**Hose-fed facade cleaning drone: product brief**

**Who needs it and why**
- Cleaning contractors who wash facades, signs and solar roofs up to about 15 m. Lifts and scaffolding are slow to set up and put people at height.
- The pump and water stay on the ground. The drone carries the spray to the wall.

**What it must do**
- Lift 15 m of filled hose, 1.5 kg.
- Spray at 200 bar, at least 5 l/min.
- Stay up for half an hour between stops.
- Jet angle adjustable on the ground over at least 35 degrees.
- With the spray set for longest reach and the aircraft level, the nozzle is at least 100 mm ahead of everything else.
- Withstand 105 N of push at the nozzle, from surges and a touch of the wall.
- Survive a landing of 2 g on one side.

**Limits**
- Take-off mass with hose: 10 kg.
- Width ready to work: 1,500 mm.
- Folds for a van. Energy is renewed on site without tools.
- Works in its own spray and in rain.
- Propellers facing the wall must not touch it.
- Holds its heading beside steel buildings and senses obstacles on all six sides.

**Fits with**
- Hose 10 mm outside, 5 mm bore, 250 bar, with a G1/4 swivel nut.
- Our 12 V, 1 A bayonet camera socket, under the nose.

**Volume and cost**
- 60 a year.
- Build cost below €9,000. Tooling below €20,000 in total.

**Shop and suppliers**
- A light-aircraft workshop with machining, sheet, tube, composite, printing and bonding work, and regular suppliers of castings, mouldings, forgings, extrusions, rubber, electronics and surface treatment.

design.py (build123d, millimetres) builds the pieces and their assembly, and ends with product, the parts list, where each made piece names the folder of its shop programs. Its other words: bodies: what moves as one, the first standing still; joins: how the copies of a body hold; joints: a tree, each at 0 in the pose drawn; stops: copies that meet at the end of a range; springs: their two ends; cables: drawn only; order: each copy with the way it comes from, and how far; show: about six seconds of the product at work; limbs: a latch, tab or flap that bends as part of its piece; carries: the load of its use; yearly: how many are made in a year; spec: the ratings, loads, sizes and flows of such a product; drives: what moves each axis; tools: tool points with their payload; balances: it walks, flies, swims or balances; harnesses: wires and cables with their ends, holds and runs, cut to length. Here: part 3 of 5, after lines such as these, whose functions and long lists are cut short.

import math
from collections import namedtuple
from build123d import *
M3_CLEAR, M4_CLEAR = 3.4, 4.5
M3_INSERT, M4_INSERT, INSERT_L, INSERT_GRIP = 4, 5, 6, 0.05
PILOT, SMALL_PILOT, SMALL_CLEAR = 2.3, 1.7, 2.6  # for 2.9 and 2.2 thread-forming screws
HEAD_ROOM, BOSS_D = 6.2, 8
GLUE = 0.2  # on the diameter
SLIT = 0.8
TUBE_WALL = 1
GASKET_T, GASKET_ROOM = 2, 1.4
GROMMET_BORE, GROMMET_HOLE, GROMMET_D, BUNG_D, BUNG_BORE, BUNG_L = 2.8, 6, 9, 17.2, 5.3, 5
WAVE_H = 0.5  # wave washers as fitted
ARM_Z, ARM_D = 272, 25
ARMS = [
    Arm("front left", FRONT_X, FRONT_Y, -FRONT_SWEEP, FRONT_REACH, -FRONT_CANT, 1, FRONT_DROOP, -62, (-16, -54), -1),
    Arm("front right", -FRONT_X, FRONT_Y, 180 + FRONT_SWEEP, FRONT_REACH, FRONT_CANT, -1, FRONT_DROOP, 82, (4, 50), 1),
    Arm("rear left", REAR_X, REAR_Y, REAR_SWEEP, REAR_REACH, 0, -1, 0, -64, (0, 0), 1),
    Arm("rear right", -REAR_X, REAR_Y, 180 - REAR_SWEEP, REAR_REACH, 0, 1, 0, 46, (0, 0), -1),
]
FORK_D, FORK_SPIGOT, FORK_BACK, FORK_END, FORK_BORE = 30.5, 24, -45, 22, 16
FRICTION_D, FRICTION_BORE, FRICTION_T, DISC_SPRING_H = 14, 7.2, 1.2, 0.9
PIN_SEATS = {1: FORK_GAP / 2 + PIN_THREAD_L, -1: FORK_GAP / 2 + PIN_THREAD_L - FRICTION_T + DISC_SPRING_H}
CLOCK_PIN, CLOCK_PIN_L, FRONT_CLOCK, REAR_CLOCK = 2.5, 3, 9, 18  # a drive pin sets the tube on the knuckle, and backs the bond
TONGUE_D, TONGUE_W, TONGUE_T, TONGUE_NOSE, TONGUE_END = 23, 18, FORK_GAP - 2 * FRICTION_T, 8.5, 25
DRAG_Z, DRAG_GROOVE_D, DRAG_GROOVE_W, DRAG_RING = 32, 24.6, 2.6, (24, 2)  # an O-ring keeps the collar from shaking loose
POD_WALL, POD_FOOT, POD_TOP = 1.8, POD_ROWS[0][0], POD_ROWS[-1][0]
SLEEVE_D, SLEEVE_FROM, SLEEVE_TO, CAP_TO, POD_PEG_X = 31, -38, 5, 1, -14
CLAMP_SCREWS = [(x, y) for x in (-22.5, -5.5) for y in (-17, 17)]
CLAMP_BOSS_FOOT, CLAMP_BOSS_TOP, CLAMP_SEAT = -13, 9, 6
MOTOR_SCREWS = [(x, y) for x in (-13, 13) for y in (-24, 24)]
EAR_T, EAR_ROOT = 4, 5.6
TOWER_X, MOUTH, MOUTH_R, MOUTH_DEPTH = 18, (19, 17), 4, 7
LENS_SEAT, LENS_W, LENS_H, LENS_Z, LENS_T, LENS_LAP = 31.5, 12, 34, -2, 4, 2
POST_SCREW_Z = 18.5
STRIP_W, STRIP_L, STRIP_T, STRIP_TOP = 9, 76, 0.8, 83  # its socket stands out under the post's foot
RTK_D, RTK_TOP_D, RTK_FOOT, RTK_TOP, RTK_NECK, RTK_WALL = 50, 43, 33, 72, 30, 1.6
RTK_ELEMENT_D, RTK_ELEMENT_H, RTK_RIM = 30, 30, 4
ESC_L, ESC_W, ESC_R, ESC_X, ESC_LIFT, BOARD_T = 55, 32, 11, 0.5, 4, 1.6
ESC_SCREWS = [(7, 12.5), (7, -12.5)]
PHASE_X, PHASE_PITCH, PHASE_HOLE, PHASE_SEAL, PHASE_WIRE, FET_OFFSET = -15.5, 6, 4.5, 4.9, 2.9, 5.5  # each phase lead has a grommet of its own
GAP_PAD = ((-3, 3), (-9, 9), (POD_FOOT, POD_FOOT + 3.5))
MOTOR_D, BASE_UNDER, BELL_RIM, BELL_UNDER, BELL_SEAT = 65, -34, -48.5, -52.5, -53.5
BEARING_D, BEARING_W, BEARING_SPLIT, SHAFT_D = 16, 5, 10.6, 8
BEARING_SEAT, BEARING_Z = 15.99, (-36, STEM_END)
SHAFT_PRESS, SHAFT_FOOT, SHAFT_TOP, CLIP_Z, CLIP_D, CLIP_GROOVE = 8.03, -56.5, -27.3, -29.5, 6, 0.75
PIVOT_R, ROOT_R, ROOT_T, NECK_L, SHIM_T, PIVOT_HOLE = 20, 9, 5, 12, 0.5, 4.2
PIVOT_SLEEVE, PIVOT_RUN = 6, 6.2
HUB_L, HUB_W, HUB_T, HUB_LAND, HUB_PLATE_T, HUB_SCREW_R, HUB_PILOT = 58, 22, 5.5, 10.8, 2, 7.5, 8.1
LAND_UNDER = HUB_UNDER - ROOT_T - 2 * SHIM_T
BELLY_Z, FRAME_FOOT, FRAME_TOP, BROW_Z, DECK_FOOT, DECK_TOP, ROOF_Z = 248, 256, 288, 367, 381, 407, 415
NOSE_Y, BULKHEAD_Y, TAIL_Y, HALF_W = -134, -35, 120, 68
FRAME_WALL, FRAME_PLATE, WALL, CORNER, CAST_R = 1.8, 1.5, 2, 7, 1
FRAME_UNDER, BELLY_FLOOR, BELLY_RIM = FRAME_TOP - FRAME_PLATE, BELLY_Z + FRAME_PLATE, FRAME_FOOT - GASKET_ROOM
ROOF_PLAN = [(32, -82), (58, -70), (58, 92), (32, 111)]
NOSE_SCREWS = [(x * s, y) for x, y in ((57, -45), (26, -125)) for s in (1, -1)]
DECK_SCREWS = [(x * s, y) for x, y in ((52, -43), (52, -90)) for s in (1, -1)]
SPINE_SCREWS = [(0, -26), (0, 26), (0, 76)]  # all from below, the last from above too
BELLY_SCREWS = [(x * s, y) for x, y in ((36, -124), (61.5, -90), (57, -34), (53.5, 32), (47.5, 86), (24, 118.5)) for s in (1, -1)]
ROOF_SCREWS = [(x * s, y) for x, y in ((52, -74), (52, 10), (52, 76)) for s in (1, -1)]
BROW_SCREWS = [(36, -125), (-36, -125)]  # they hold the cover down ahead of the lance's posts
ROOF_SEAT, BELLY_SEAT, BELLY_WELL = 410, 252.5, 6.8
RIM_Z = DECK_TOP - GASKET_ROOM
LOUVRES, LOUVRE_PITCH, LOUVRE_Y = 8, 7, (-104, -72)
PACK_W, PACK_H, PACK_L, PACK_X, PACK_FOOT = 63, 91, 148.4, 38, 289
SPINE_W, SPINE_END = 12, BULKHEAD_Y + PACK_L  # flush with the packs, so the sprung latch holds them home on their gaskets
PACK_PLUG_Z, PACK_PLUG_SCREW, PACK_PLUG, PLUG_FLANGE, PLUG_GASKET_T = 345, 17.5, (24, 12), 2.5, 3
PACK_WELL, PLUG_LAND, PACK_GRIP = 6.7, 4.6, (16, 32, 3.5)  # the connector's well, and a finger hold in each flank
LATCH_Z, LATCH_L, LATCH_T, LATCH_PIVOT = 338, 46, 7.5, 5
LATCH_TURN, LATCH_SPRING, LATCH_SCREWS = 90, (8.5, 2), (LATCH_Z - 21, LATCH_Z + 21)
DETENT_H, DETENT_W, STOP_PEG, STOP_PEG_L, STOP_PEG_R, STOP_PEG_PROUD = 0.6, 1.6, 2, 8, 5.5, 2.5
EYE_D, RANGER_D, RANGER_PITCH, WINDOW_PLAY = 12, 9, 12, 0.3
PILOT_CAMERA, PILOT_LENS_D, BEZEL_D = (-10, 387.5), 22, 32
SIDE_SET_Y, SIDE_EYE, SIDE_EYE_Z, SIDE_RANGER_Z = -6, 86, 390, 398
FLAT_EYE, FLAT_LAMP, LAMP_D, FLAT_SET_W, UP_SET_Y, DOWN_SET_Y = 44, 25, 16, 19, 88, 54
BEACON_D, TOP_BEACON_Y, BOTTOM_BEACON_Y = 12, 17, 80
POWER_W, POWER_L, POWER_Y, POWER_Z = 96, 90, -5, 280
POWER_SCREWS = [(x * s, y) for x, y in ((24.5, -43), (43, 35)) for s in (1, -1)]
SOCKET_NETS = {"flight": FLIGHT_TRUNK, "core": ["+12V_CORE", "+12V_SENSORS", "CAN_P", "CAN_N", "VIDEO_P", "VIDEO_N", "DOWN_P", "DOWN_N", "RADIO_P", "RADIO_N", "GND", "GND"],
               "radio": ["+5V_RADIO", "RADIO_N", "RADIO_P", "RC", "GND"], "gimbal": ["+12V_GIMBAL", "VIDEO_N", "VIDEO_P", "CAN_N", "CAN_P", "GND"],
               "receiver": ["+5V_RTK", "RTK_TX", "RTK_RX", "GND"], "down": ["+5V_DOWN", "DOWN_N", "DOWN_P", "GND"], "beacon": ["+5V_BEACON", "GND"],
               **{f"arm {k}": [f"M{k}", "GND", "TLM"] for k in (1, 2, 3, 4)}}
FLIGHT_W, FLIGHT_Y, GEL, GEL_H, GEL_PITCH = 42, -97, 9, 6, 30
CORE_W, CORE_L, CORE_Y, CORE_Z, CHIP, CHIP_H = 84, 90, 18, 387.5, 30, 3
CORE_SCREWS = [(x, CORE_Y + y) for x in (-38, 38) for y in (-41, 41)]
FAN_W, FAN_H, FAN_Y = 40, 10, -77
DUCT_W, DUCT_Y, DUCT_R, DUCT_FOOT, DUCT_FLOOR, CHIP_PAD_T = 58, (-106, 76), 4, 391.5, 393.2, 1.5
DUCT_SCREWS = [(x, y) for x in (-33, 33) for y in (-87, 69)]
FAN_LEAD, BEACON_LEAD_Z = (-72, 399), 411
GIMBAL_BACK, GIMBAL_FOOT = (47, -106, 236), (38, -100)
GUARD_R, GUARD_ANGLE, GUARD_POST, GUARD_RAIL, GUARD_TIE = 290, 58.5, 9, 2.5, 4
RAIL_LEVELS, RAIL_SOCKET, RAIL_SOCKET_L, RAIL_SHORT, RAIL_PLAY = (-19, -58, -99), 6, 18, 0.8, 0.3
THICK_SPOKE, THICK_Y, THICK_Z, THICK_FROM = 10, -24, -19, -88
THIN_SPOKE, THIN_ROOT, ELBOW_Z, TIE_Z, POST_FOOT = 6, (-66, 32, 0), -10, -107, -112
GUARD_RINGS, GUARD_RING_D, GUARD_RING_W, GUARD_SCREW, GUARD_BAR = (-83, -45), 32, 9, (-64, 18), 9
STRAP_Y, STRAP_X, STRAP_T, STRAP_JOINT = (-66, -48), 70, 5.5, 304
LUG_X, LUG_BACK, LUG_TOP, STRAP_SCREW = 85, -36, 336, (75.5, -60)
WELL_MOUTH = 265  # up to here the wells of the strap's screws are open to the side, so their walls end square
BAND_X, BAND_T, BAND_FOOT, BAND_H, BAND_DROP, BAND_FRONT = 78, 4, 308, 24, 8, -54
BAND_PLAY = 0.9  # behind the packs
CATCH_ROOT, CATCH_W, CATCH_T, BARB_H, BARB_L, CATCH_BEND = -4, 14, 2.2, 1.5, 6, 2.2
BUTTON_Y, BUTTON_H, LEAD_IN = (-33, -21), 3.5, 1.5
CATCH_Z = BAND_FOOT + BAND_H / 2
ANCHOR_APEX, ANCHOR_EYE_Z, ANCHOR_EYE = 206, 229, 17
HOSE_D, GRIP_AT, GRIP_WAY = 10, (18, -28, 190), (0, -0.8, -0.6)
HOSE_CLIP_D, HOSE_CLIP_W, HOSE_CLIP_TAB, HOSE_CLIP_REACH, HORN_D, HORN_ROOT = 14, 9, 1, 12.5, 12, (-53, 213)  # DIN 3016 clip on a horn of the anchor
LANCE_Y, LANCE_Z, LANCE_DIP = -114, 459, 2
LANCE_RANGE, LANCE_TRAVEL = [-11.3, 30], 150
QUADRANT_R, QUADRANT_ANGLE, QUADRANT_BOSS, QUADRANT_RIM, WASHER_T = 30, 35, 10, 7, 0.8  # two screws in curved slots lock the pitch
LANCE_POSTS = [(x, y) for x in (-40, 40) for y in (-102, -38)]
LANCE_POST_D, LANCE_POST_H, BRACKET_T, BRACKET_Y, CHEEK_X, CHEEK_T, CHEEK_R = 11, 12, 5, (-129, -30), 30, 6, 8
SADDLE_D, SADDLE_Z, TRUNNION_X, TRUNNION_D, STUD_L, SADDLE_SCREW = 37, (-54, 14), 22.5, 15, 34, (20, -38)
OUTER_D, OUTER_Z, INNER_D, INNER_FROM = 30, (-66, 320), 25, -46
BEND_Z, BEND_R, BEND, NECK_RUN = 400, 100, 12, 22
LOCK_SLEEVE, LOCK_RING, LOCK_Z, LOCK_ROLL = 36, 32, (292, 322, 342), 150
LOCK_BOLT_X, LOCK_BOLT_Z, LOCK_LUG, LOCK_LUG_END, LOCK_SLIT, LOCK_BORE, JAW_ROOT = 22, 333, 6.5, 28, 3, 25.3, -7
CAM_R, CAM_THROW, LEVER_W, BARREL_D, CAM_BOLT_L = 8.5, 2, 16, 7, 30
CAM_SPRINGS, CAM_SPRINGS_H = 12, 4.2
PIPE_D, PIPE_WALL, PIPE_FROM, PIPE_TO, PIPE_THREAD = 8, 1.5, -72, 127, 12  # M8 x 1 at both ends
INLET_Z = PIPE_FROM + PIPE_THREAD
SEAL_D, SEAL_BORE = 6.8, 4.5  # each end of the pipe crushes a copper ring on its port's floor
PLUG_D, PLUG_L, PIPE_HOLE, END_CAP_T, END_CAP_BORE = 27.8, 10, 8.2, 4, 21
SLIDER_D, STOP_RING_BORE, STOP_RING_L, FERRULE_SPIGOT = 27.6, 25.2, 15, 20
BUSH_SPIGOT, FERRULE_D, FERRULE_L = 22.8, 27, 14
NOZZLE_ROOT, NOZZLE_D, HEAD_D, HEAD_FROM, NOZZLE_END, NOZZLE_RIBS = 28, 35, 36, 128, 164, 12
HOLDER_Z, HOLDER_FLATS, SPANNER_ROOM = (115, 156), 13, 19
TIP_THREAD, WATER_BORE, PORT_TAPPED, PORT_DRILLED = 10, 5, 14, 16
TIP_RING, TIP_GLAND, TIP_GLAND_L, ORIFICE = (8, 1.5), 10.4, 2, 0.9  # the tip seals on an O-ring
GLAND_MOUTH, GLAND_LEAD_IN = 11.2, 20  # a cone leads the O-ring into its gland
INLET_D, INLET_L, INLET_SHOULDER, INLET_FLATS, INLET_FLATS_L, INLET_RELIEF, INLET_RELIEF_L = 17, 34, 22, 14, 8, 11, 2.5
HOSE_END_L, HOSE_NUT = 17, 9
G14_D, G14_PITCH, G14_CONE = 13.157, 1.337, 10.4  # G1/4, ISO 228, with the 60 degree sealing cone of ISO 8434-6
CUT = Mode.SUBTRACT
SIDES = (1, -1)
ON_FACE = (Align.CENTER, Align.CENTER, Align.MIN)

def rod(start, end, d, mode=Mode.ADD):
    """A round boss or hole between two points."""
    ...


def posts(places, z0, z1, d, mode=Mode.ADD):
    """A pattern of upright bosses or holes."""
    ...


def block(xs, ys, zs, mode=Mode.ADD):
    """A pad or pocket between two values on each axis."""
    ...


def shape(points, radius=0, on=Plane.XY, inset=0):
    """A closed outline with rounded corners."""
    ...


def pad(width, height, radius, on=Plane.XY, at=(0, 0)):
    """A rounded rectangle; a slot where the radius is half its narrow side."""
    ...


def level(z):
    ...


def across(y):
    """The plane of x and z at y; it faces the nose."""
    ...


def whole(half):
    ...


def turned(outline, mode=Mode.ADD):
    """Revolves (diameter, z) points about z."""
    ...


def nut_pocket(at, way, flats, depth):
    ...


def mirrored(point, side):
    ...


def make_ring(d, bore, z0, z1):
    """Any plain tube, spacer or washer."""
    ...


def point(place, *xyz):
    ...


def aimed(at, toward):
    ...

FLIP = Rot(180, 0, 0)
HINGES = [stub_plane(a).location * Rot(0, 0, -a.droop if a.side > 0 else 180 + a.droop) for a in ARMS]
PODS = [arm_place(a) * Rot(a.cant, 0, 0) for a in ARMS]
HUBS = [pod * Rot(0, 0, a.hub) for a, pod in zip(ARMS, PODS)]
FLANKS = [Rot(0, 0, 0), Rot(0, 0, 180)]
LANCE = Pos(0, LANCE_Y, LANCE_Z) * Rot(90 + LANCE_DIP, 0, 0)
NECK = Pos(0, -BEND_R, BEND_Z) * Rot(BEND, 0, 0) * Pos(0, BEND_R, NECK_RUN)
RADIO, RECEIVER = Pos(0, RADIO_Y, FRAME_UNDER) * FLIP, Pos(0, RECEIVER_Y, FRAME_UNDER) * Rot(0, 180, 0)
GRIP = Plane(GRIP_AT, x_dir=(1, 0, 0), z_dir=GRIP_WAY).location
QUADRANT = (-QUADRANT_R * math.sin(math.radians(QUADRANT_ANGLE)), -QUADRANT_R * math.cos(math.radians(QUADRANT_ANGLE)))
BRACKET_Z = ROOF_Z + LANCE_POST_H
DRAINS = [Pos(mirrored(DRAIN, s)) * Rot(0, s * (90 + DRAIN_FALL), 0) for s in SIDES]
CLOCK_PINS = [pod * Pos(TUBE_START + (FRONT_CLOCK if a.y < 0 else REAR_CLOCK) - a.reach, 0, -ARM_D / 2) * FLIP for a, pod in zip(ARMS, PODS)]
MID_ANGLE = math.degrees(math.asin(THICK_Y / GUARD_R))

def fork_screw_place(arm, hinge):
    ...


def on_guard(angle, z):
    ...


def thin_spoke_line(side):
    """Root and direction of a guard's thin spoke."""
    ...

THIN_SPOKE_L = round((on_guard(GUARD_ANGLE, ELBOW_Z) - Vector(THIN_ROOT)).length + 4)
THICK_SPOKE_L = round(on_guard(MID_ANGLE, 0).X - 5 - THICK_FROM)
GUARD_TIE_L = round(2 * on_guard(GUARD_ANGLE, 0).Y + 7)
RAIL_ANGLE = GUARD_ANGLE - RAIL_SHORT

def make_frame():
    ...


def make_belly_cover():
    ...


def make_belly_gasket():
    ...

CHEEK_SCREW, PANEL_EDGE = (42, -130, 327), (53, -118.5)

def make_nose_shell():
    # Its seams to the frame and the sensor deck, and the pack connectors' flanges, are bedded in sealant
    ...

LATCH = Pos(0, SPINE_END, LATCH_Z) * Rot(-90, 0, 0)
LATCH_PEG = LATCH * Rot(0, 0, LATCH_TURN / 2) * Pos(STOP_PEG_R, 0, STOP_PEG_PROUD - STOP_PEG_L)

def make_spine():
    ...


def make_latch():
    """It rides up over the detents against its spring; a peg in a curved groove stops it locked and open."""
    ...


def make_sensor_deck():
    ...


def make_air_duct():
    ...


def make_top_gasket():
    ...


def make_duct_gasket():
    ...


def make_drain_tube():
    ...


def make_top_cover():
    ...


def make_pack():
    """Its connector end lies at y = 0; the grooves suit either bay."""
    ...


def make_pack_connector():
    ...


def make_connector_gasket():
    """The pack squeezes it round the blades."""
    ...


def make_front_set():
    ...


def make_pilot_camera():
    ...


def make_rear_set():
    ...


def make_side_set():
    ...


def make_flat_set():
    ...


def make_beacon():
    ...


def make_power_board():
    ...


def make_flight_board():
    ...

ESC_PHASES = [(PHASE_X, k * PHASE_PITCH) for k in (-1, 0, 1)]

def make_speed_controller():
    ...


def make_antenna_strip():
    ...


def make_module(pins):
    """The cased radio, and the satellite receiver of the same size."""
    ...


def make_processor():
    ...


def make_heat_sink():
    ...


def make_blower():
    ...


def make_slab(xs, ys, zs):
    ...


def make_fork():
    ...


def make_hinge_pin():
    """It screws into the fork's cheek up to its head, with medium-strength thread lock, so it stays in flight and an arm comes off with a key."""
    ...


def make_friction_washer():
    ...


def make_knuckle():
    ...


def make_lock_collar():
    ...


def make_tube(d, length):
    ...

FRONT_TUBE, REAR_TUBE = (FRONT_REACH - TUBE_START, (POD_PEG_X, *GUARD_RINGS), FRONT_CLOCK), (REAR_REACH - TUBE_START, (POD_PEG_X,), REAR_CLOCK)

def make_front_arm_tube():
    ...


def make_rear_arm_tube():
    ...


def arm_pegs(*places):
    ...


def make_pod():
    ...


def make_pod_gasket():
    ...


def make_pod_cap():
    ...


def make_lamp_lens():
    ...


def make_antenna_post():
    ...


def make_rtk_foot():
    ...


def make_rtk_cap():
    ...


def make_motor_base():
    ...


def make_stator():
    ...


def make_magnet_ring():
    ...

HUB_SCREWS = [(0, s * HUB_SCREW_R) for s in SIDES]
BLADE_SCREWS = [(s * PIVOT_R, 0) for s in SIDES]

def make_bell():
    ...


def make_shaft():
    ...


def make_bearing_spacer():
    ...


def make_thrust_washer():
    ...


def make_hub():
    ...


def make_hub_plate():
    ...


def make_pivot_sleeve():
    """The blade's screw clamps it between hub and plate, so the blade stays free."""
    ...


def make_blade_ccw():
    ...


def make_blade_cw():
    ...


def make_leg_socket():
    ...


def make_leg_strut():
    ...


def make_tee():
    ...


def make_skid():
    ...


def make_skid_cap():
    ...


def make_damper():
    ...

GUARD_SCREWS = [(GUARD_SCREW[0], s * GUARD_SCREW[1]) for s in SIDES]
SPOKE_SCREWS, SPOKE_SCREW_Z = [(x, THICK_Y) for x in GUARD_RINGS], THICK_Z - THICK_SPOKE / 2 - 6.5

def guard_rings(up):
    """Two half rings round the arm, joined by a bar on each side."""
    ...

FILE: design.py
def make_guard_cradle():
    with BuildPart() as part:
        guard_rings(-1)
        posts(GUARD_SCREWS, -GUARD_BAR, -SLIT / 2, BOSS_D + 1)
        posts(SPOKE_SCREWS, SPOKE_SCREW_Z, THICK_Z, BOSS_D - 1)
        for x in GUARD_RINGS:
            rod((x - GUARD_RING_W / 2, THICK_Y, THICK_Z), (x + GUARD_RING_W / 2, THICK_Y, THICK_Z), THICK_SPOKE + 6)
            extrude(shape([(-14, -2), (-5, -14), (THICK_Y + 3, THICK_Z - 6), (THICK_Y - 5, THICK_Z + 5)], on=Plane.YZ.offset(x)), GUARD_RING_W / 2 - 1, both=True)
        for s in SIDES:
            root, along = thin_spoke_line(s)
            rod(root - along * 4, root + along * 24, THIN_SPOKE + 4)
            rod((GUARD_RINGS[0], s * 15, -7), root - along, 7)
            rod((GUARD_RINGS[1], s * 15, -7), root + along * 15, 7)
            rod(root, root + along * 25, THIN_SPOKE + GLUE, CUT)
        rod((THICK_FROM - 5, 0, 0), (SLEEVE_FROM, 0, 0), ARM_D, CUT)
        rod((THICK_FROM, THICK_Y, THICK_Z), (SLEEVE_FROM, THICK_Y, THICK_Z), THICK_SPOKE + GLUE, CUT)
        posts(GUARD_SCREWS, -GUARD_BAR, 0, M3_INSERT, CUT)
        posts(SPOKE_SCREWS, SPOKE_SCREW_Z, THICK_Z, SMALL_PILOT, CUT)
    return part.part


def make_guard_cap():
    with BuildPart() as part:
        guard_rings(1)
        posts(GUARD_SCREWS, SLIT / 2, GUARD_BAR, BOSS_D + 1)
        block(GUARD_RINGS, (-3, 3), (ARM_D / 2 + 0.5, GUARD_RING_D / 2 - 0.5))
        rod((THICK_FROM - 5, 0, 0), (SLEEVE_FROM, 0, 0), ARM_D, CUT)
        arm_pegs(*GUARD_RINGS)
        posts(GUARD_SCREWS, 0, GUARD_BAR, M3_CLEAR, CUT)
    return part.part


def rail_arc(z, start, end, d, mode=Mode.ADD):
    """A round bar or hole on the guard's circle."""
    with BuildSketch(Plane.XZ.rotated((0, 0, min(start, end)))) as sketch:
        with Locations((GUARD_R, z)):
            Circle(d / 2)
    revolve(sketch.sketch, Axis.Z, abs(end - start), mode=mode)


def make_end_post(side):
    angle, socket = side * GUARD_ANGLE, side * (GUARD_ANGLE - math.degrees(RAIL_SOCKET_L / GUARD_R))
    elbow, along, tie = on_guard(angle, ELBOW_Z), thin_spoke_line(side)[1], on_guard(angle, TIE_Z)
    with BuildPart() as part:
        rod(on_guard(angle, POST_FOOT), elbow, GUARD_POST)
        fillet(part.edges().sort_by(Axis.Z)[0], 1.2)
        rod(elbow + along * 5, elbow - along * 28, THIN_SPOKE + 4)
        rod(elbow - along * 25 - (0, 0, 3), elbow - (0, 0, 19), 3)  # brace
        rod(tie, tie - (0, side * 14, 0), GUARD_TIE + 3)
        for z in RAIL_LEVELS:
            rod(on_guard(angle, z), on_guard(socket, z), RAIL_SOCKET)
            rail_arc(z, socket - side, side * (RAIL_ANGLE + 0.1), GUARD_RAIL + RAIL_PLAY, CUT)
        rod(elbow + along * 6, elbow - along * 29, THIN_SPOKE + GLUE, CUT)
        rod(tie + (0, side * 6, 0), tie - (0, side * 15, 0), GUARD_TIE + GLUE, CUT)
    return part.part


def make_left_post():
    return make_end_post(1)


def make_right_post():
    return make_end_post(-1)


def make_middle_post():
    elbow = on_guard(MID_ANGLE, THICK_Z)
    with BuildPart() as part:
        rod(elbow - (30, 0, 0), elbow + (7, 0, 0), THICK_SPOKE + 4)
        fillet(part.edges().sort_by(Axis.X)[-1], 3)
        rod(on_guard(MID_ANGLE, TIE_Z + 2), elbow, GUARD_POST)
        for z in RAIL_LEVELS:
            rod(on_guard(MID_ANGLE - 2, z), on_guard(MID_ANGLE + 2, z), RAIL_SOCKET)
            rail_arc(z, MID_ANGLE - 3, MID_ANGLE + 3, GUARD_RAIL + RAIL_PLAY, CUT)
        rod(elbow - (30, 0, 0), (THICK_FROM + THICK_SPOKE_L, THICK_Y, THICK_Z), THICK_SPOKE + GLUE, CUT)
    return part.part


def make_guard_rail():
    with BuildPart() as part:
        rail_arc(0, 0, 2 * RAIL_ANGLE, GUARD_RAIL)
    return part.part


def make_thick_spoke():
    return make_tube(THICK_SPOKE, THICK_SPOKE_L)


def make_thin_spoke():
    return make_tube(THIN_SPOKE, THIN_SPOKE_L)


def make_guard_tie():
    return make_tube(GUARD_TIE, GUARD_TIE_L)


# ---------------------------------------------------------------- strap and hose anchor
STRAP_SCREWS = [(s * STRAP_SCREW[0], STRAP_SCREW[1]) for s in SIDES]
STRAP_W = STRAP_Y[1] - STRAP_Y[0]


def band_section(side, y, grown):
    """The section of the band's end, grown or shrunk for a lead-in."""
    xs, zs = (side * (BAND_X - grown), side * (BAND_X + BAND_T + grown)), (BAND_FOOT - grown, BAND_FOOT + BAND_H + grown)
    return shape([(xs[0], zs[0]), (xs[1], zs[0]), (xs[1], zs[1]), (xs[0], zs[1])], on=across(y))


def make_strap():
    with BuildPart() as part:
        outer = [(STRAP_X + STRAP_T + 2, FRAME_FOOT), (STRAP_X + STRAP_T - 1, ROOF_Z + 1), (ROOF_PLAN[1][0] + 2, ROOF_Z + STRAP_T)]
        inner = [(STRAP_X, BELLY_Z), (STRAP_X - 1, ROOF_Z - 3), (ROOF_PLAN[1][0] + 1, ROOF_Z)]
        extrude(shape(whole(outer), 7, across(STRAP_Y[1])), STRAP_W)
        extrude(shape(whole(inner), 3, across(STRAP_Y[1])), STRAP_W, mode=CUT)
        split(bisect_by=level(STRAP_JOINT))
        for s in SIDES:
            extrude(pad(LUG_X - STRAP_X - 0.5, LUG_BACK - STRAP_Y[0] + 1, 2, level(STRAP_JOINT), (s * (LUG_X + STRAP_X + 0.5) / 2, (LUG_BACK + STRAP_Y[0] - 1) / 2)), LUG_TOP - STRAP_JOINT)
            block((s * (BAND_X - 0.3), s * (BAND_X + BAND_T + 0.3)), (BAND_FRONT, LUG_BACK), (BAND_FOOT, BAND_FOOT + BAND_H + 0.5), CUT)
            loft([band_section(s, LUG_BACK - 2 * LEAD_IN, 0), band_section(s, LUG_BACK, LEAD_IN + 0.3)], mode=CUT)
            block((s * BAND_X, s * LUG_X), (BAND_FRONT - BARB_L, BAND_FRONT + BARB_L + 0.5), (CATCH_Z - CATCH_W / 2 - 1, CATCH_Z + CATCH_W / 2 + 1), CUT)
        posts(STRAP_SCREWS, STRAP_JOINT, STRAP_JOINT + INSERT_L + 2, M3_INSERT, CUT)
    return part.part


def make_anchor():
    top, seat = STRAP_JOINT - SLIT, Vector(point(GRIP, -HOSE_CLIP_D / 2, HOSE_CLIP_REACH, 0))
    with BuildPart() as part:
        outer = [(9, ANCHOR_APEX), (52, BELLY_Z - 9), (STRAP_X + STRAP_T - 4, BELLY_Z - 6), (STRAP_X + 10, FRAME_FOOT + 6), (STRAP_X + 10, LUG_TOP)]
        inner = [(STRAP_X - 5, BELLY_Z), (STRAP_X - 1, BELLY_RIM), (STRAP_X - 1, LUG_TOP + 9)]
        extrude(shape(whole(outer), 6, across(STRAP_Y[1])), STRAP_W)
        extrude(shape(whole(inner), 2, across(STRAP_Y[1])), STRAP_W, mode=CUT)
        split(bisect_by=level(top), keep=Keep.BOTTOM)
        rod((0, STRAP_Y[0], ANCHOR_EYE_Z), (0, STRAP_Y[1], ANCHOR_EYE_Z), ANCHOR_EYE, CUT)
        with BuildSketch(Plane.YZ):
            SlotCenterPoint(((HORN_ROOT[0] + seat.Y) / 2, (HORN_ROOT[1] + seat.Z) / 2), HORN_ROOT, HORN_D)
        extrude(amount=seat.X, both=True)
        rod(seat, seat - (INSERT_L + 3, 0, 0), M4_INSERT, CUT)
        posts(STRAP_SCREWS, ANCHOR_APEX, top, M3_CLEAR, CUT)
        posts(STRAP_SCREWS, ANCHOR_APEX, STRAP_JOINT - 10, HEAD_ROOM, CUT)
        for s, (x, y) in zip(SIDES, STRAP_SCREWS):
            block((x, s * LUG_X), (y - HEAD_ROOM / 2, y + HEAD_ROOM / 2), (ANCHOR_APEX, WELL_MOUTH), CUT)
    return part.part

def make_pack_band():
    back = SPINE_END + BAND_PLAY
    with BuildPart() as part:
        extrude(pad(2 * (BAND_X + BAND_T), 2 * (back + BAND_T), 10, level(FRAME_TOP)), LUG_TOP - FRAME_TOP)
        extrude(pad(2 * BAND_X, 2 * back, 10 - BAND_T, level(FRAME_TOP)), LUG_TOP - FRAME_TOP, mode=CUT)
        foot = [(BAND_FRONT + 2 * LEAD_IN, BAND_FOOT), (0, BAND_FOOT), (back - 14, BAND_FOOT - BAND_DROP), (TAIL_Y, BAND_FOOT - BAND_DROP)]
        extrude(shape(foot + [(y, z + BAND_H) for y, z in foot[::-1]], on=Plane.YZ), LUG_X, both=True, mode=Mode.INTERSECT)
        for s in SIDES:  # a tongue at each end snaps into the strap; the hand that pulls the band pinches both buttons
            loft([band_section(s, BAND_FRONT + 2 * LEAD_IN, 0), band_section(s, BAND_FRONT, -LEAD_IN)])
            face, edges = BAND_X + BAND_T, (CATCH_Z - CATCH_W / 2, CATCH_Z + CATCH_W / 2)
            block((s * BAND_X, s * face), (BAND_FRONT, CATCH_ROOT), (edges[0] - 1, edges[1] + 1), CUT)
            tongue = [(face - CATCH_T, CATCH_ROOT), (face - CATCH_T, BAND_FRONT), (face - 1, BAND_FRONT), (face + BARB_H, BAND_FRONT + BARB_L - 1),
                      (face + BARB_H, BAND_FRONT + BARB_L), (face, BAND_FRONT + BARB_L), (face, BUTTON_Y[0]), (face + BUTTON_H - 1, BUTTON_Y[0] + 1),
                      (face + BUTTON_H, BUTTON_Y[1] - 1), (face, BUTTON_Y[1]), (face, CATCH_ROOT)]
            extrude(shape([(s * x, y) for x, y in tongue], on=level(edges[0])), CATCH_W)
    return part.part


# ---------------------------------------------------------------- lance
def make_lance_post():
    return make_ring(LANCE_POST_D, M3_CLEAR, 0, LANCE_POST_H)


def make_lance_bracket():
    top, outer, rim = BRACKET_Z + BRACKET_T, CHEEK_X + CHEEK_T, LANCE_Y + QUADRANT_R + QUADRANT_RIM
    with BuildPart() as part:
        with BuildSketch(level(BRACKET_Z)):
            with Locations((0, sum(BRACKET_Y) / 2)):
                RectangleRounded(2 * outer + 4, BRACKET_Y[1] - BRACKET_Y[0], 3)
            with Locations(*LANCE_POSTS):
                Circle(7)
                Circle(M3_CLEAR / 2, mode=CUT)
            with Locations((0, sum(LOUVRE_Y) / 2 - 3)):  # leaves the louvres open
                RectangleRounded(46, 40, 6, mode=CUT)
        extrude(amount=BRACKET_T)
        with BuildLine(mode=Mode.PRIVATE) as slot:
            CenterArc((LANCE_Y, LANCE_Z), QUADRANT_R, LANCE_DIP - QUADRANT_ANGLE + LANCE_RANGE[0] - 1, LANCE_RANGE[1] - LANCE_RANGE[0] + 2)
        with BuildSketch(Plane.YZ.offset(CHEEK_X), Plane.YZ.offset(-outer)):
            Polygon((LANCE_Y - 12, top), (LANCE_Y + 58, top), (rim, top + 8), (rim, LANCE_Z + 1), (rim - 5, LANCE_Z + 6), (LANCE_Y, LANCE_Z + 6), (LANCE_Y - CHEEK_R, LANCE_Z), align=None)
            with Locations((LANCE_Y, LANCE_Z)):
                Circle(CHEEK_R)
                Circle(4.3 / 2, mode=CUT)
            SlotArc(slot.wire(), M4_CLEAR, mode=CUT)
        extrude(amount=CHEEK_T)
    return part.part


SADDLE_LUG_W = 10


def make_saddle():
    y, z = SADDLE_SCREW
    with BuildPart() as part:
        posts([(0, 0)], *SADDLE_Z, SADDLE_D)
        rod((-TRUNNION_X, 0, 0), (TRUNNION_X, 0, 0), TRUNNION_D + 1)
        rod((-CHEEK_X, *QUADRANT), (CHEEK_X, *QUADRANT), QUADRANT_BOSS)
        extrude(shape([(1 - CHEEK_X, QUADRANT[0]), (CHEEK_X - 1, QUADRANT[0]), (OUTER_D / 2 + 2, 2), (-OUTER_D / 2 - 2, 2)], on=level(QUADRANT[1])), 2, both=True)
        extrude(shape([(-18, 6), (18, 6), (0, y + 9)], 5, level(z - 6)), 12)
        posts([(0, 0)], *SADDLE_Z, OUTER_D, CUT)
        block((-SLIT, SLIT), (0, SADDLE_D), (SADDLE_Z[0], -12), CUT)
        rod((-SADDLE_D, y, z), (SADDLE_D, y, z), M3_CLEAR, CUT)
        rod((SADDLE_LUG_W / 2, y, z), (SADDLE_D, y, z), HEAD_ROOM, CUT)
        nut_pocket((-SADDLE_LUG_W / 2, y, z), (-1, 0, 0), 5.7, SADDLE_D / 2)
        for s in SIDES:
            for x, y, z in ((TRUNNION_X, 0, 0), (CHEEK_X, *QUADRANT)):
                rod((s * x, y, z), (s * (x - INSERT_L - 0.5), y, z), M4_INSERT - INSERT_GRIP, CUT)
    return part.part


def make_pivot_spacer():
    return make_ring(TRUNNION_D, M4_CLEAR, 0, CHEEK_X - TRUNNION_X)


def make_outer_lance():
    return make_ring(OUTER_D, OUTER_D - 2 * TUBE_WALL, *OUTER_Z)


def make_necked_tube(d, wall, start, run):
    """A tube along the lance that follows the neck's bend."""
    bend_end = Vector(point(NECK, 0, 0, -NECK_RUN))
    with BuildPart() as part:
        with BuildLine() as path:
            straight = Line((0, 0, start), (0, 0, BEND_Z))
            arc = TangentArc(straight @ 1, bend_end, tangent=(0, 0, 1))
            Line(arc @ 1, arc @ 1 + (arc % 1) * run)
        with BuildSketch(level(start)):
            Circle(d / 2)
            Circle(d / 2 - wall, mode=CUT)
        sweep(path=path.wire())
    return part.part


def make_inner_lance():
    return make_necked_tube(INNER_D, TUBE_WALL, INNER_FROM, NECK_RUN)


def make_water_pipe():
    """It slides with the inner tube, and draws the hose into the outer one."""
    return make_necked_tube(PIPE_D, PIPE_WALL, PIPE_FROM, NECK_RUN + PIPE_TO)


def plug_outline(spigot, flange, length, depth=PLUG_L):
    """A bush in a tube's end: its spigot lies below z = 0, its flange above."""
    return [(spigot - 1, -depth), (spigot, 0.5 - depth), (spigot, 0), (flange, 0), (flange, length)]


def make_plug(outline, bore):
    with BuildPart() as part:
        turned(outline + [(bore, outline[-1][1]), (bore, outline[0][1])])
    return part.part


END_CAP, GUIDE_BUSH = plug_outline(PLUG_D, OUTER_D, END_CAP_T), plug_outline(BUSH_SPIGOT, SLIDER_D, PLUG_L)
FERRULE_BACK = plug_outline(BUSH_SPIGOT, FERRULE_D, FERRULE_L, FERRULE_SPIGOT)
FERRULE_FRONT = [(d, FERRULE_L - z) for d, z in FERRULE_BACK[:3]]  # this spigot carries the nozzle shell


def make_end_cap():
    return make_plug(END_CAP, END_CAP_BORE)


def make_guide_bush():
    return make_plug(GUIDE_BUSH, PIPE_HOLE)


def make_ferrule():
    return make_plug(FERRULE_BACK + FERRULE_FRONT[::-1], PIPE_HOLE)


def make_stop_ring():
    return make_ring(SLIDER_D, STOP_RING_BORE, -STOP_RING_L, 0)


def make_lance_clamp():
    back, step, front = LOCK_Z
    with BuildPart() as part:
        turned([(OUTER_D + GLUE, back), (LOCK_SLEEVE - 2, back), (LOCK_SLEEVE, back + 1), (LOCK_SLEEVE, step - 1), (LOCK_RING, step + 1), (LOCK_RING, front - 1), (LOCK_RING - 2, front),
                (LOCK_BORE + 1, front), (LOCK_BORE, front - 0.5), (LOCK_BORE, OUTER_Z[1]), (OUTER_D + GLUE, OUTER_Z[1])])
        block((INNER_D / 2 + 1, LOCK_LUG_END), (-LOCK_LUG, LOCK_LUG), (LOCK_BOLT_Z - LEVER_W / 2, LOCK_BOLT_Z + LEVER_W / 2))
        block((0, LOCK_LUG_END), (-LOCK_SLIT / 2, LOCK_SLIT / 2), (step + 1.5, front), CUT)
        block((JAW_ROOT, LOCK_LUG_END), (-LOCK_RING, LOCK_RING), (step + 1.5, step + 2.5), CUT)  # frees the jaws from the sleeve
        rod((LOCK_BOLT_X, -LOCK_LUG, LOCK_BOLT_Z), (LOCK_BOLT_X, LOCK_LUG, LOCK_BOLT_Z), M4_CLEAR, CUT)
    return part.part


def make_cam_lever():
    """Shut, the cam stands just past its highest point, and the slot's end lies on the bolt."""
    slot, reach = 2.02, CAM_R + CAM_THROW + 4
    with BuildPart() as part:
        posts([(-0.15, CAM_THROW)], -LEVER_W / 2, LEVER_W / 2, 2 * CAM_R)
        extrude(shape([(3.5, -2), (7.6, -2), (15.5, 28), (11.5, 29)], 1.2), LEVER_W / 2, both=True)
        posts([(0, 0)], -LEVER_W / 2, LEVER_W / 2, BARREL_D + GLUE, CUT)
        posts([(0, 0)], -2.3, 2.3, BARREL_D + 3.4, CUT)  # room for the bolt's tip as it is set tighter
        extrude(shape([(slot, -slot), (slot, reach), (-reach, reach), (-reach, -slot)]), 2.3, both=True, mode=CUT)
    return part.part


def make_barrel_nut():
    with BuildPart() as part:
        Cylinder(BARREL_D / 2, LEVER_W)
        chamfer(part.edges().filter_by(GeomType.CIRCLE), 0.4)
        rod((0, -BARREL_D, 0), (0, BARREL_D, 0), 4, CUT)
    return part.part


def make_nozzle_shell():
    """Its hexagon holds the nozzle holder while a tip is changed."""
    seat, well, hexagon = HOLDER_Z[0], NOZZLE_END - 12, HOLDER_Z[1] - 1
    with BuildPart() as part:
        turned([(BUSH_SPIGOT + GLUE, FERRULE_L), (NOZZLE_ROOT, FERRULE_L), (NOZZLE_D, HEAD_FROM - 3), (NOZZLE_D - 2, HEAD_FROM - 2), (NOZZLE_D - 2, HEAD_FROM), (HEAD_D, HEAD_FROM),
                (HEAD_D - 3, NOZZLE_END - 1), (HEAD_D - 4, NOZZLE_END), (HEAD_D - 7, NOZZLE_END), (HEAD_D - 7, well), (SPANNER_ROOM + 3, well), (SPANNER_ROOM + 3, NOZZLE_END - 1),
                (SPANNER_ROOM, NOZZLE_END - 1), (SPANNER_ROOM, hexagon), (PIPE_HOLE + 0.2, hexagon), (PIPE_HOLE + 0.2, seat - 5),
                (NOZZLE_D - 2 * WALL - 1, seat - 5), (BUSH_SPIGOT + GLUE, FERRULE_L + FERRULE_SPIGOT)])
        with BuildSketch(level(seat)):
            RegularPolygon((HOLDER_FLATS + WINDOW_PLAY) / 2, 6, major_radius=False)
        extrude(amount=hexagon - seat, mode=CUT)
        with Locations((0, 0, well)), PolarLocations(12.75, NOZZLE_RIBS):
            Box(4.5, 1.2, 11, align=ON_FACE)
        with Locations((0, 0, HEAD_FROM + 2)), PolarLocations(HEAD_D / 2 - 1, NOZZLE_RIBS // 2):  # finger ribs
            Box(3.4, 4, 26, align=ON_FACE)
    return part.part


def spanner_flats(count, flats, z0, z1):
    with PolarLocations(0, count):
        block((flats / 2, flats), (-flats, flats), (z0, z1), CUT)


def cone_depth(d):
    """How far below its mouth the sealing cone is d across."""
    return (G14_CONE - d) / 2 / math.tan(math.radians(30))


def tapped_port(thread, mouth, inward):
    """The outline of a fine-threaded port, from its mouth to the water bore in its flat floor."""
    core = thread - 1
    return [(d, mouth + inward * depth) for d, depth in ((thread, 0), (thread, PORT_TAPPED), (core, PORT_TAPPED), (core, PORT_DRILLED), (WATER_BORE, PORT_DRILLED))]


def make_seal_ring():
    return make_ring(SEAL_D, SEAL_BORE, PIPE_THREAD, PORT_DRILLED)


GLAND_CONE_L = (GLAND_MOUTH - TIP_GLAND) / 2 / math.tan(math.radians(GLAND_LEAD_IN))
GLAND = [(d, HOLDER_Z[1] - depth) for d, depth in ((GLAND_MOUTH, 0), (TIP_GLAND, GLAND_CONE_L), (TIP_GLAND, TIP_GLAND_L))]


def make_nozzle_holder():
    back, front = HOLDER_Z
    with BuildPart() as part:
        with BuildSketch(level(back)):
            RegularPolygon(HOLDER_FLATS / 2, 6, major_radius=False)
        extrude(amount=front - back)
        turned([(0, back), (0, front)] + tapped_port(TIP_THREAD, front, -1) + tapped_port(PIPE_D, back, 1)[::-1], CUT)
        turned([(0, front)] + GLAND + [(0, front - TIP_GLAND_L)], CUT)
    return part.part


def make_fan_tip():
    with BuildPart() as part:
        turned([(4, -10), (TIP_THREAD, -10), (TIP_THREAD, -TIP_GLAND_L), (TIP_RING[0], -TIP_GLAND_L), (TIP_RING[0], 0), (13, 0), (13, 5), (11, 6), (ORIFICE, 6), (ORIFICE, 2), (4, 0)])
        spanner_flats(6, 12, 0, 6)
        block((-5, 5), (-1.2, 1.2), (4, 6), CUT)
    return part.part


def make_inlet():
    """Its mouth, at z = 0, stands clear of the guide bush, so it tightens on the copper ring alone; the hose screws onto its G1/4 nipple."""
    shoulder, nipple = INLET_SHOULDER, INLET_SHOULDER + INLET_RELIEF_L
    with BuildPart() as part:
        turned([(INLET_D - 1, 0), (INLET_D, 0.5), (INLET_D, shoulder), (INLET_RELIEF, shoulder), (INLET_RELIEF, nipple), (G14_D, nipple), (G14_D, INLET_L - 0.8), (G14_D - 1.6, INLET_L),
                (G14_CONE, INLET_L), (WATER_BORE, INLET_L - cone_depth(WATER_BORE))] + tapped_port(PIPE_D, 0, 1)[::-1])
        spanner_flats(2, INLET_FLATS, shoulder - INLET_FLATS_L, shoulder)
    return part.part


def make_hose_end():
    with BuildPart() as part:
        with BuildSketch(level(-HOSE_NUT)):
            RegularPolygon(8.5, 6, major_radius=False)
        extrude(amount=13)
        posts([(0, 0)], 4, HOSE_END_L, 13)
        posts([(0, 0)], -HOSE_NUT, 0, G14_D, CUT)
        posts([(0, 0)], 0, HOSE_END_L, WATER_BORE, CUT)
        turned([(WATER_BORE, 0), (G14_CONE, 0), (7, -cone_depth(7)), (WATER_BORE, -cone_depth(7))])
    return part.part


# ---------------------------------------------------------------- standard parts
CAP_HEADS, BUTTON_HEADS, PAN_HEADS = {2: 3.8, 3: 5.5, 4: 7}, {3: (5.7, 1.65), 4: (7.6, 2.2)}, {2.2: (4.2, 1.8), 2.9: (5.5, 2.4)}


def make_cap_screw(d, length):
    with BuildPart() as part:
        turned([(0, -length), (d, -length), (d, 0), (CAP_HEADS[d], 0), (CAP_HEADS[d], 0.9 * d), (CAP_HEADS[d] - 0.2 * d, d), (0, d)])
        nut_pocket((0, 0, d), (0, 0, -1), 0.8 * d, 0.55 * d)
    return part.part


def make_cam_bolt():
    with BuildPart() as part:
        turned([(0, -CAM_BOLT_L), (4, -CAM_BOLT_L), (4, 0), (CAM_SPRINGS, 0), (CAM_SPRINGS, 4), (0, 4)])
        with PolarLocations(CAM_SPRINGS / 2 + 0.3, 16):
            Cylinder(0.7, 4, align=ON_FACE, mode=CUT)
    return part.part


def make_drive_pin():
    with BuildPart() as part:
        turned([(0, -CLOCK_PIN_L), (CLOCK_PIN, -CLOCK_PIN_L), (CLOCK_PIN, 0), (4.4, 0), (3.8, 0.9), (1.8, 1.5), (0, 1.5)])
    return part.part


def make_button_screw(d, length):
    head, height = BUTTON_HEADS[d]
    with BuildPart() as part:
        turned([(0, -length), (d, -length), (d, 0), (head, 0), (head, 0.2 * height), (0.8 * head, 0.65 * height), (0.5 * head, height), (0, height)])
        nut_pocket((0, 0, height), (0, 0, -1), 0.65 * d, 0.6 * height)
    return part.part


def make_tapping_screw(d, length):
    head, height = PAN_HEADS[d]
    with BuildPart() as part:
        turned([(0, -length), (0.2 * d, -length), (d, 0.8 * d - length), (d, 0), (head, 0), (head, 0.58 * height), (0.66 * head, height), (0, height)])
        with Locations((0, 0, height)), PolarLocations(0, 2, angular_range=180):
            Box(0.5 * head, 0.12 * head, height, mode=CUT)
    return part.part


def make_shoulder_screw():
    with BuildPart() as part:
        turned([(0, -6), (4, -6), (4, 0), (LATCH_PIVOT, 0), (LATCH_PIVOT, 8), (9, 8), (9, 11.5), (0, 11.5)])
        nut_pocket((0, 0, 11.5), (0, 0, -1), 2.5, 2)
    return part.part


def make_thumb_screw():
    with BuildPart() as part:
        turned([(0, -16), (3, -16), (3, 0), (7, 0), (7, 6), (11, 8), (11, 17), (0, 17)])
        with Locations((0, 0, 13)), PolarLocations(5.8, 12):
            Cylinder(0.8, 10, mode=CUT)
    return part.part


def make_m3_lock_nut():
    with BuildPart() as part:
        with BuildSketch():
            RegularPolygon(2.75, 6, major_radius=False)
            Circle(1.5, mode=CUT)
        extrude(amount=2.4)
        turned([(3, 2.4), (5.4, 2.4), (5.4, 3.5), (4.4, 4), (3, 4)])
    return part.part


def make_o_ring(bore, cord):
    with BuildPart() as part:
        Torus((bore + cord) / 2, cord / 2)
    return part.part


def make_lead_grommet():
    """Its groove takes a wall from z = 0 up."""
    with BuildPart() as part:
        turned([(GROMMET_BORE, -1), (GROMMET_D - 1, -1), (GROMMET_D, 0), (GROMMET_HOLE + 0.2, 0), (GROMMET_HOLE + 0.2, WALL), (GROMMET_D, WALL), (GROMMET_D - 1, WALL + 1), (GROMMET_BORE, WALL + 1)])
    return part.part


def make_hose_clip():
    back = -HOSE_CLIP_D / 2
    with BuildPart() as part:
        Cylinder(HOSE_CLIP_D / 2 - 0.1, HOSE_CLIP_W + 3)
        extrude(pad(HOSE_CLIP_REACH + HOSE_CLIP_W / 2 + 1, HOSE_CLIP_W, 2, Plane.YZ.offset(back), ((HOSE_CLIP_REACH + HOSE_CLIP_W / 2 - 1) / 2, 0)), HOSE_CLIP_TAB)
        Hole(HOSE_D / 2)
        rod((back, HOSE_CLIP_REACH, 0), (0, HOSE_CLIP_REACH, 0), 4.3, CUT)
    return part.part


def make_knurled_nut():
    with BuildPart() as part:
        with BuildSketch():
            Circle(8)
            Circle(2, mode=CUT)
            with PolarLocations(8.3, 18):
                Circle(0.8, mode=CUT)
        extrude(amount=4)
    return part.part


def make_e_clip():
    with BuildPart() as part:
        with BuildSketch():
            Circle(CLIP_D)
            Circle(CLIP_D / 2, mode=CUT)
            Rectangle(CLIP_D, 5.2, align=(Align.MIN, Align.CENTER), mode=CUT)
        extrude(amount=0.7)
    return part.part


if __name__ == "__main__":
    X, Y, Z = Vector(1, 0, 0), Vector(0, 1, 0), Vector(0, 0, 1)
    m3_insert, m4_insert, m3_nut = make_ring(M3_INSERT, 3, -INSERT_L, 0), make_ring(M4_INSERT, 4, -INSERT_L, 0), make_m3_lock_nut()
    m2x8, m3x10, m3x12, m3x14, m3x16, m3x18, m3x22 = (make_cap_screw(*size) for size in ((2, 8), (3, 10), (3, 12), (3, 14), (3, 16), (3, 18), (3, 22)))
    button_m3x6, button_m3x8, button_m4x8, button_m4x12 = (make_button_screw(*size) for size in ((3, 6), (3, 8), (4, 8), (4, 12)))
    tap_small, tap_post, tap_mid, tap_long = (make_tapping_screw(*size) for size in ((2.2, 6.5), (2.2, 9.5), (2.9, 9.5), (2.9, 13)))
    fork, knuckle, collar, pin = make_fork(), make_knuckle(), make_lock_collar(), make_hinge_pin()
    friction_washer, disc_spring, drive_pin = make_friction_washer(), make_ring(FRICTION_D, FRICTION_BORE, 0, DISC_SPRING_H), make_drive_pin()
    front_tube, rear_tube, pod, pod_cap, lens = make_front_arm_tube(), make_rear_arm_tube(), make_pod(), make_pod_cap(), make_lamp_lens()
    antenna_post, strip, rtk_foot, rtk_cap = make_antenna_post(), make_antenna_strip(), make_rtk_foot(), make_rtk_cap()
    pod_gasket, rtk_element = make_pod_gasket(), make_ring(RTK_ELEMENT_D, 0, 0, RTK_ELEMENT_H)
    esc, esc_spacer, gap_pad = make_speed_controller(), make_ring(4, 2.2, 0, ESC_LIFT), make_slab(*GAP_PAD)
    base, stator, magnets, bell, shaft = make_motor_base(), make_stator(), make_magnet_ring(), make_bell(), make_shaft()
    inner_ring, outer_ring = make_ring(BEARING_SPLIT, SHAFT_D, 0, BEARING_W), make_ring(BEARING_D, BEARING_SPLIT + 0.1, 0, BEARING_W)
    spacer, thrust, clip, grommet = make_bearing_spacer(), make_thrust_washer(), make_e_clip(), make_ring(PHASE_SEAL, PHASE_WIRE, BASE_UNDER, POD_FOOT)
    hub, hub_plate, blade_ccw, blade_cw = make_hub(), make_hub_plate(), make_blade_ccw(), make_blade_cw()
    shim, sleeve, blade_wave, shaft_wave = make_ring(2 * ROOT_R - 2, PIVOT_RUN, 0, SHIM_T), make_pivot_sleeve(), make_ring(12, PIVOT_RUN, -WAVE_H, 0), make_ring(11, 8.2, -WAVE_H, 0)
    drag_ring, bung, lead_grommet = make_o_ring(*DRAG_RING), make_ring(BUNG_D, BUNG_BORE, 0, BUNG_L), make_lead_grommet()
    pack, pack_connector, side_set, flat_set, beacon = make_pack(), make_pack_connector(), make_side_set(), make_flat_set(), make_beacon()
    connector_gasket, drain_tube, seal_ring = make_connector_gasket(), make_drain_tube(), make_seal_ring()
    gel = make_slab((-GEL / 2, GEL / 2), (-GEL / 2, GEL / 2), (0, GEL_H))
    socket, strut, tee, skid, skid_cap, damper = make_leg_socket(), make_leg_strut(), make_tee(), make_skid(), make_skid_cap(), make_damper()
    cradle, guard_cap, thumb_screw, rail = make_guard_cradle(), make_guard_cap(), make_thumb_screw(), make_guard_rail()
    thick_spoke, thin_spoke, guard_tie = make_thick_spoke(), make_thin_spoke(), make_guard_tie()
    left_post, right_post, middle_post = make_left_post(), make_right_post(), make_middle_post()
    lance_post, pivot_spacer, m4_washer = make_lance_post(), make_pivot_spacer(), make_ring(9, 4.3, 0, WASHER_T)
    stud, knurled_nut = make_ring(4, 0, -STUD_L, 0), make_knurled_nut()
    inlet_place = LANCE * Pos(0, 0, INLET_Z) * FLIP
    deck_floor = DECK_FOOT + WALL
    guards = PODS[:2]

    assembly = Compound(children=[
        Location() * make_frame(),  # Frame-1
        Location() * make_belly_cover(),  # Belly cover-1
        Pos(0, 0, FRAME_FOOT - GASKET_T) * make_belly_gasket(),  # Belly gasket-1
        Location() * make_nose_shell(),  # Nose shell-1
        Location() * make_spine(),  # Spine-1
        Location() * make_sensor_deck(),  # Sensor deck-1
        Location() * make_top_cover(),  # Top cover-1
        Pos(0, 0, RIM_Z) * make_top_gasket(),  # Top gasket-1
        Location() * make_air_duct(),  # Air duct-1
        Pos(0, 0, RIM_Z) * make_duct_gasket(),  # Duct gasket-1
        *[place * drain_tube for place in DRAINS],  # Drain tube
        *[Pos(x, y, DUCT_FLOOR) * tap_small for x, y in DUCT_SCREWS],  # Duct screw
        aimed((DUCT_W / 2 - WALL, *FAN_LEAD), X) * lead_grommet,  # Lead grommet-1
        Pos(0, GIMBAL_FOOT[1], BELLY_Z) * lead_grommet,  # Lead grommet-2
        *[Pos(x, y, FRAME_UNDER) * FLIP * tap_long for x, y in NOSE_SCREWS + SPINE_SCREWS],  # Frame screw
        *[Pos(x, y, deck_floor) * tap_long for x, y in DECK_SCREWS + SPINE_SCREWS[-1:]],  # Deck screw
        *[Pos(x, y, BELLY_SEAT) * FLIP * m3x10 for x, y in BELLY_SCREWS],  # Belly screw
        *[Pos(x, y, ROOF_SEAT) * tap_long for x, y in ROOF_SCREWS + BROW_SCREWS],  # Cover screw
        *[aimed(mirrored(CHEEK_SCREW, s), -Y) * tap_small for s in SIDES],  # Cheek screw
        *[aimed((0, SPINE_END - WALL, z), Y) * tap_small for z in LATCH_SCREWS],  # Latch plate screw
        *[Pos(s * PACK_X, BULKHEAD_Y, PACK_FOOT) * pack for s in SIDES],  # Battery pack
        *[Pos(s * PACK_X, BULKHEAD_Y, PACK_PLUG_Z) * Rot(-90, 0, 0) * pack_connector for s in SIDES],  # Pack connector
        *[Pos(s * PACK_X, BULKHEAD_Y + PLUG_LAND, PACK_PLUG_Z) * Rot(-90, 0, 0) * connector_gasket for s in SIDES],  # Connector gasket
        *[aimed((s * PACK_X + k * PACK_PLUG_SCREW, BULKHEAD_Y + PLUG_FLANGE, PACK_PLUG_Z), Y) * tap_mid for s in SIDES for k in SIDES],  # Connector screw
        LATCH * make_latch(),  # Battery latch-1
        LATCH * m4_insert,  # Latch insert-1
        LATCH * Pos(0, 0, LATCH_T + WAVE_H) * make_ring(LATCH_SPRING[0], LATCH_PIVOT + 0.4, -LATCH_SPRING[1], 0),  # Latch wave washer-1
        LATCH_PEG * make_ring(STOP_PEG, 0, 0, STOP_PEG_L),  # Latch stop pin-1
        LATCH * make_shoulder_screw(),  # Latch pivot screw-1
        Pos(0, 0, POWER_Z) * Rot(0, 180, 0) * make_power_board(),  # Power board-1
        *[Pos(x, y, POWER_Z - BOARD_T) * FLIP * button_m3x6 for x, y in POWER_SCREWS],  # Power board screw
        Pos(0, FLIGHT_Y, FRAME_TOP + GEL_H) * make_flight_board(),  # Flight board-1
        *[Pos(s * GEL_PITCH / 2, FLIGHT_Y + k * GEL_PITCH / 2, FRAME_TOP) * gel for s in SIDES for k in SIDES],  # Gel pad
        RADIO * make_module(len(SOCKET_NETS["radio"])),  # Radio module-1
        RECEIVER * make_module(len(SOCKET_NETS["receiver"])),  # RTK receiver-1
        Pos(0, 0, CORE_Z) * make_processor(),  # Vision processor-1
        *[Pos(x, y, CORE_Z + BOARD_T) * tap_small for x, y in CORE_SCREWS],  # Processor screw
        Pos(0, CORE_Y, CORE_Z + BOARD_T + CHIP_H) * make_slab((-CHIP / 2, CHIP / 2), (-CHIP / 2, CHIP / 2), (0, CHIP_PAD_T)),  # Processor thermal pad-1
        Pos(0, CORE_Y, DUCT_FLOOR) * Rot(90, 0, 0) * make_heat_sink(),  # Heat sink-1
        Pos(0, FAN_Y, DUCT_FLOOR) * make_blower(),  # Blower-1
        Location() * make_front_set(),  # Front sensor set-1
        Location() * make_rear_set(),  # Rear sensor set-1
        *[Pos(0, SIDE_SET_Y, 0) * flank * side_set for flank in FLANKS],  # Side sensor set
        Pos(0, UP_SET_Y, ROOF_Z - WALL) * flat_set,  # Vertical sensor set-1
        Pos(0, DOWN_SET_Y, BELLY_FLOOR) * FLIP * flat_set,  # Vertical sensor set-2
        Pos(PILOT_CAMERA[0], NOSE_Y + WALL, PILOT_CAMERA[1]) * Rot(90, 0, 0) * make_pilot_camera(),  # Pilot camera-1
        Pos(0, TOP_BEACON_Y, ROOF_Z - WALL) * beacon,  # Beacon-1
        Pos(0, BOTTOM_BEACON_Y, BELLY_FLOOR) * FLIP * beacon,  # Beacon-2
        *[hinge * fork for hinge in HINGES],  # Fork
        *[place * button_m3x6 for place in map(fork_screw_place, ARMS, HINGES)],  # Fork screw

        *[hinge * aimed(Y * s * seat, Y * s) * pin for hinge in HINGES for s, seat in PIN_SEATS.items()],  # Hinge pin
        *[hinge * aimed(Y * TONGUE_T / 2, Y) * friction_washer for hinge in HINGES],  # Friction washer
        *[hinge * aimed(-Y * TONGUE_T / 2, -Y) * disc_spring for hinge in HINGES],  # Hinge disc spring
        *[place * drive_pin for place in CLOCK_PINS],  # Tube pin
        *[hinge * knuckle for hinge in HINGES],  # Knuckle
        *[hinge * collar for hinge in HINGES],  # Lock collar
        *[hinge * Pos(0, 0, DRAG_Z) * drag_ring for hinge in HINGES],  # Collar O-ring
        *[hinge * Pos(0, 0, FORK_BACK + 1) * bung for hinge in HINGES],  # Fork grommet
        *[place * Plane.YZ.location * bung for place in PODS],  # Pod grommet
        *[place * Plane(-X * FRONT_TUBE[0], x_dir=Z, z_dir=X).location * front_tube for place in PODS[:2]],  # Front arm tube
        *[place * Plane(-X * REAR_TUBE[0], x_dir=Z, z_dir=X).location * rear_tube for place in PODS[2:]],  # Rear arm tube
        *[place * pod for place in PODS],  # Pod
        *[place * Pos(0, 0, POD_FOOT) * pod_gasket for place in PODS],  # Pod gasket
        *[place * pod_cap for place in PODS],  # Pod cap
        *[place * Pos(x, y, -SLIT / 2) * m3_insert for place in PODS for x, y in CLAMP_SCREWS],  # Pod insert
        *[place * Pos(x, y, CLAMP_SEAT) * m3x12 for place in PODS for x, y in CLAMP_SCREWS],  # Pod screw
        *[place * Pos(LENS_SEAT, 0, LENS_Z) * Plane.YZ.location * lens for place in PODS[:2]],  # Front lens
        *[place * Pos(LENS_SEAT, 0, LENS_Z) * Plane.YZ.location * lens for place in PODS[2:]],  # Rear lens
        *[place * antenna_post for place in PODS[:2]],  # Antenna post
        *[place * Plane((TOWER_X, 0, STRIP_TOP - STRIP_L / 2), x_dir=-Y, z_dir=-X).location * strip for place in PODS[:2]],  # Antenna strip
        *[place * rtk_foot for place in PODS[2:]],  # RTK foot
        *[place * Pos(TOWER_X, 0, RTK_FOOT + 1) * rtk_element for place in PODS[2:]],  # RTK antenna
        *[place * Pos(TOWER_X, 0, 0) * rtk_cap for place in PODS[2:]],  # RTK cap
        *[place * aimed((LENS_SEAT, 0, POST_SCREW_Z), X) * tap_post for place in PODS],  # Antenna screw
        *[place * Pos(0, 0, POD_FOOT + ESC_LIFT) * esc for place in PODS],  # Speed controller
        *[place * Pos(x, y, POD_FOOT) * esc_spacer for place in PODS for x, y in ESC_SCREWS],  # Controller spacer
        *[place * Pos(x, y, POD_FOOT + ESC_LIFT + BOARD_T) * m2x8 for place in PODS for x, y in ESC_SCREWS],  # Controller screw
        *[place * Pos(PHASE_X + s * FET_OFFSET, 0, 0) * gap_pad for place in PODS for s in SIDES],  # Thermal pad
        *[place * base for place in PODS],  # Motor base
        *[place * Pos(x, y, POD_FOOT + EAR_T) * button_m3x8 for place in PODS for x, y in MOTOR_SCREWS],  # Motor screw
        *[place * Pos(x, y, 0) * grommet for place in PODS for x, y in ESC_PHASES],  # Phase grommet
        *[place * stator for place in PODS],  # Stator
        *[place * Pos(0, 0, z) * outer_ring for place in PODS for z in BEARING_Z],  # Bearing outer ring
        *[place * Pos(0, 0, z) * inner_ring for place in PODS for z in BEARING_Z],  # Bearing inner ring
        *[place * spacer for place in PODS],  # Bearing spacer
        *[place * magnets for place in HUBS],  # Magnet ring
        *[place * bell for place in HUBS],  # Bell
        *[place * shaft for place in HUBS],  # Motor shaft
        *[place * thrust for place in HUBS],  # Thrust washer
        *[place * Pos(0, 0, CLIP_Z) * shaft_wave for place in PODS],  # Shaft wave washer
        *[place * Pos(0, 0, CLIP_Z) * clip for place in PODS],  # Shaft clip
        *[place * hub for place in HUBS],  # Propeller hub
        *[place * Pos(0, 0, LAND_UNDER - HUB_PLATE_T) * hub_plate for place in HUBS],  # Hub plate
        *[place * Pos(x, y, LAND_UNDER - HUB_PLATE_T) * FLIP * m3x18 for place in HUBS for x, y in HUB_SCREWS],  # Hub screw
        *[place * Pos(x, y, LAND_UNDER - HUB_PLATE_T) * FLIP * button_m4x12 for place in HUBS for x, y in BLADE_SCREWS],  # Blade screw
        *[place * Pos(x, y, 0) * sleeve for place in HUBS for x, y in BLADE_SCREWS],  # Pivot sleeve
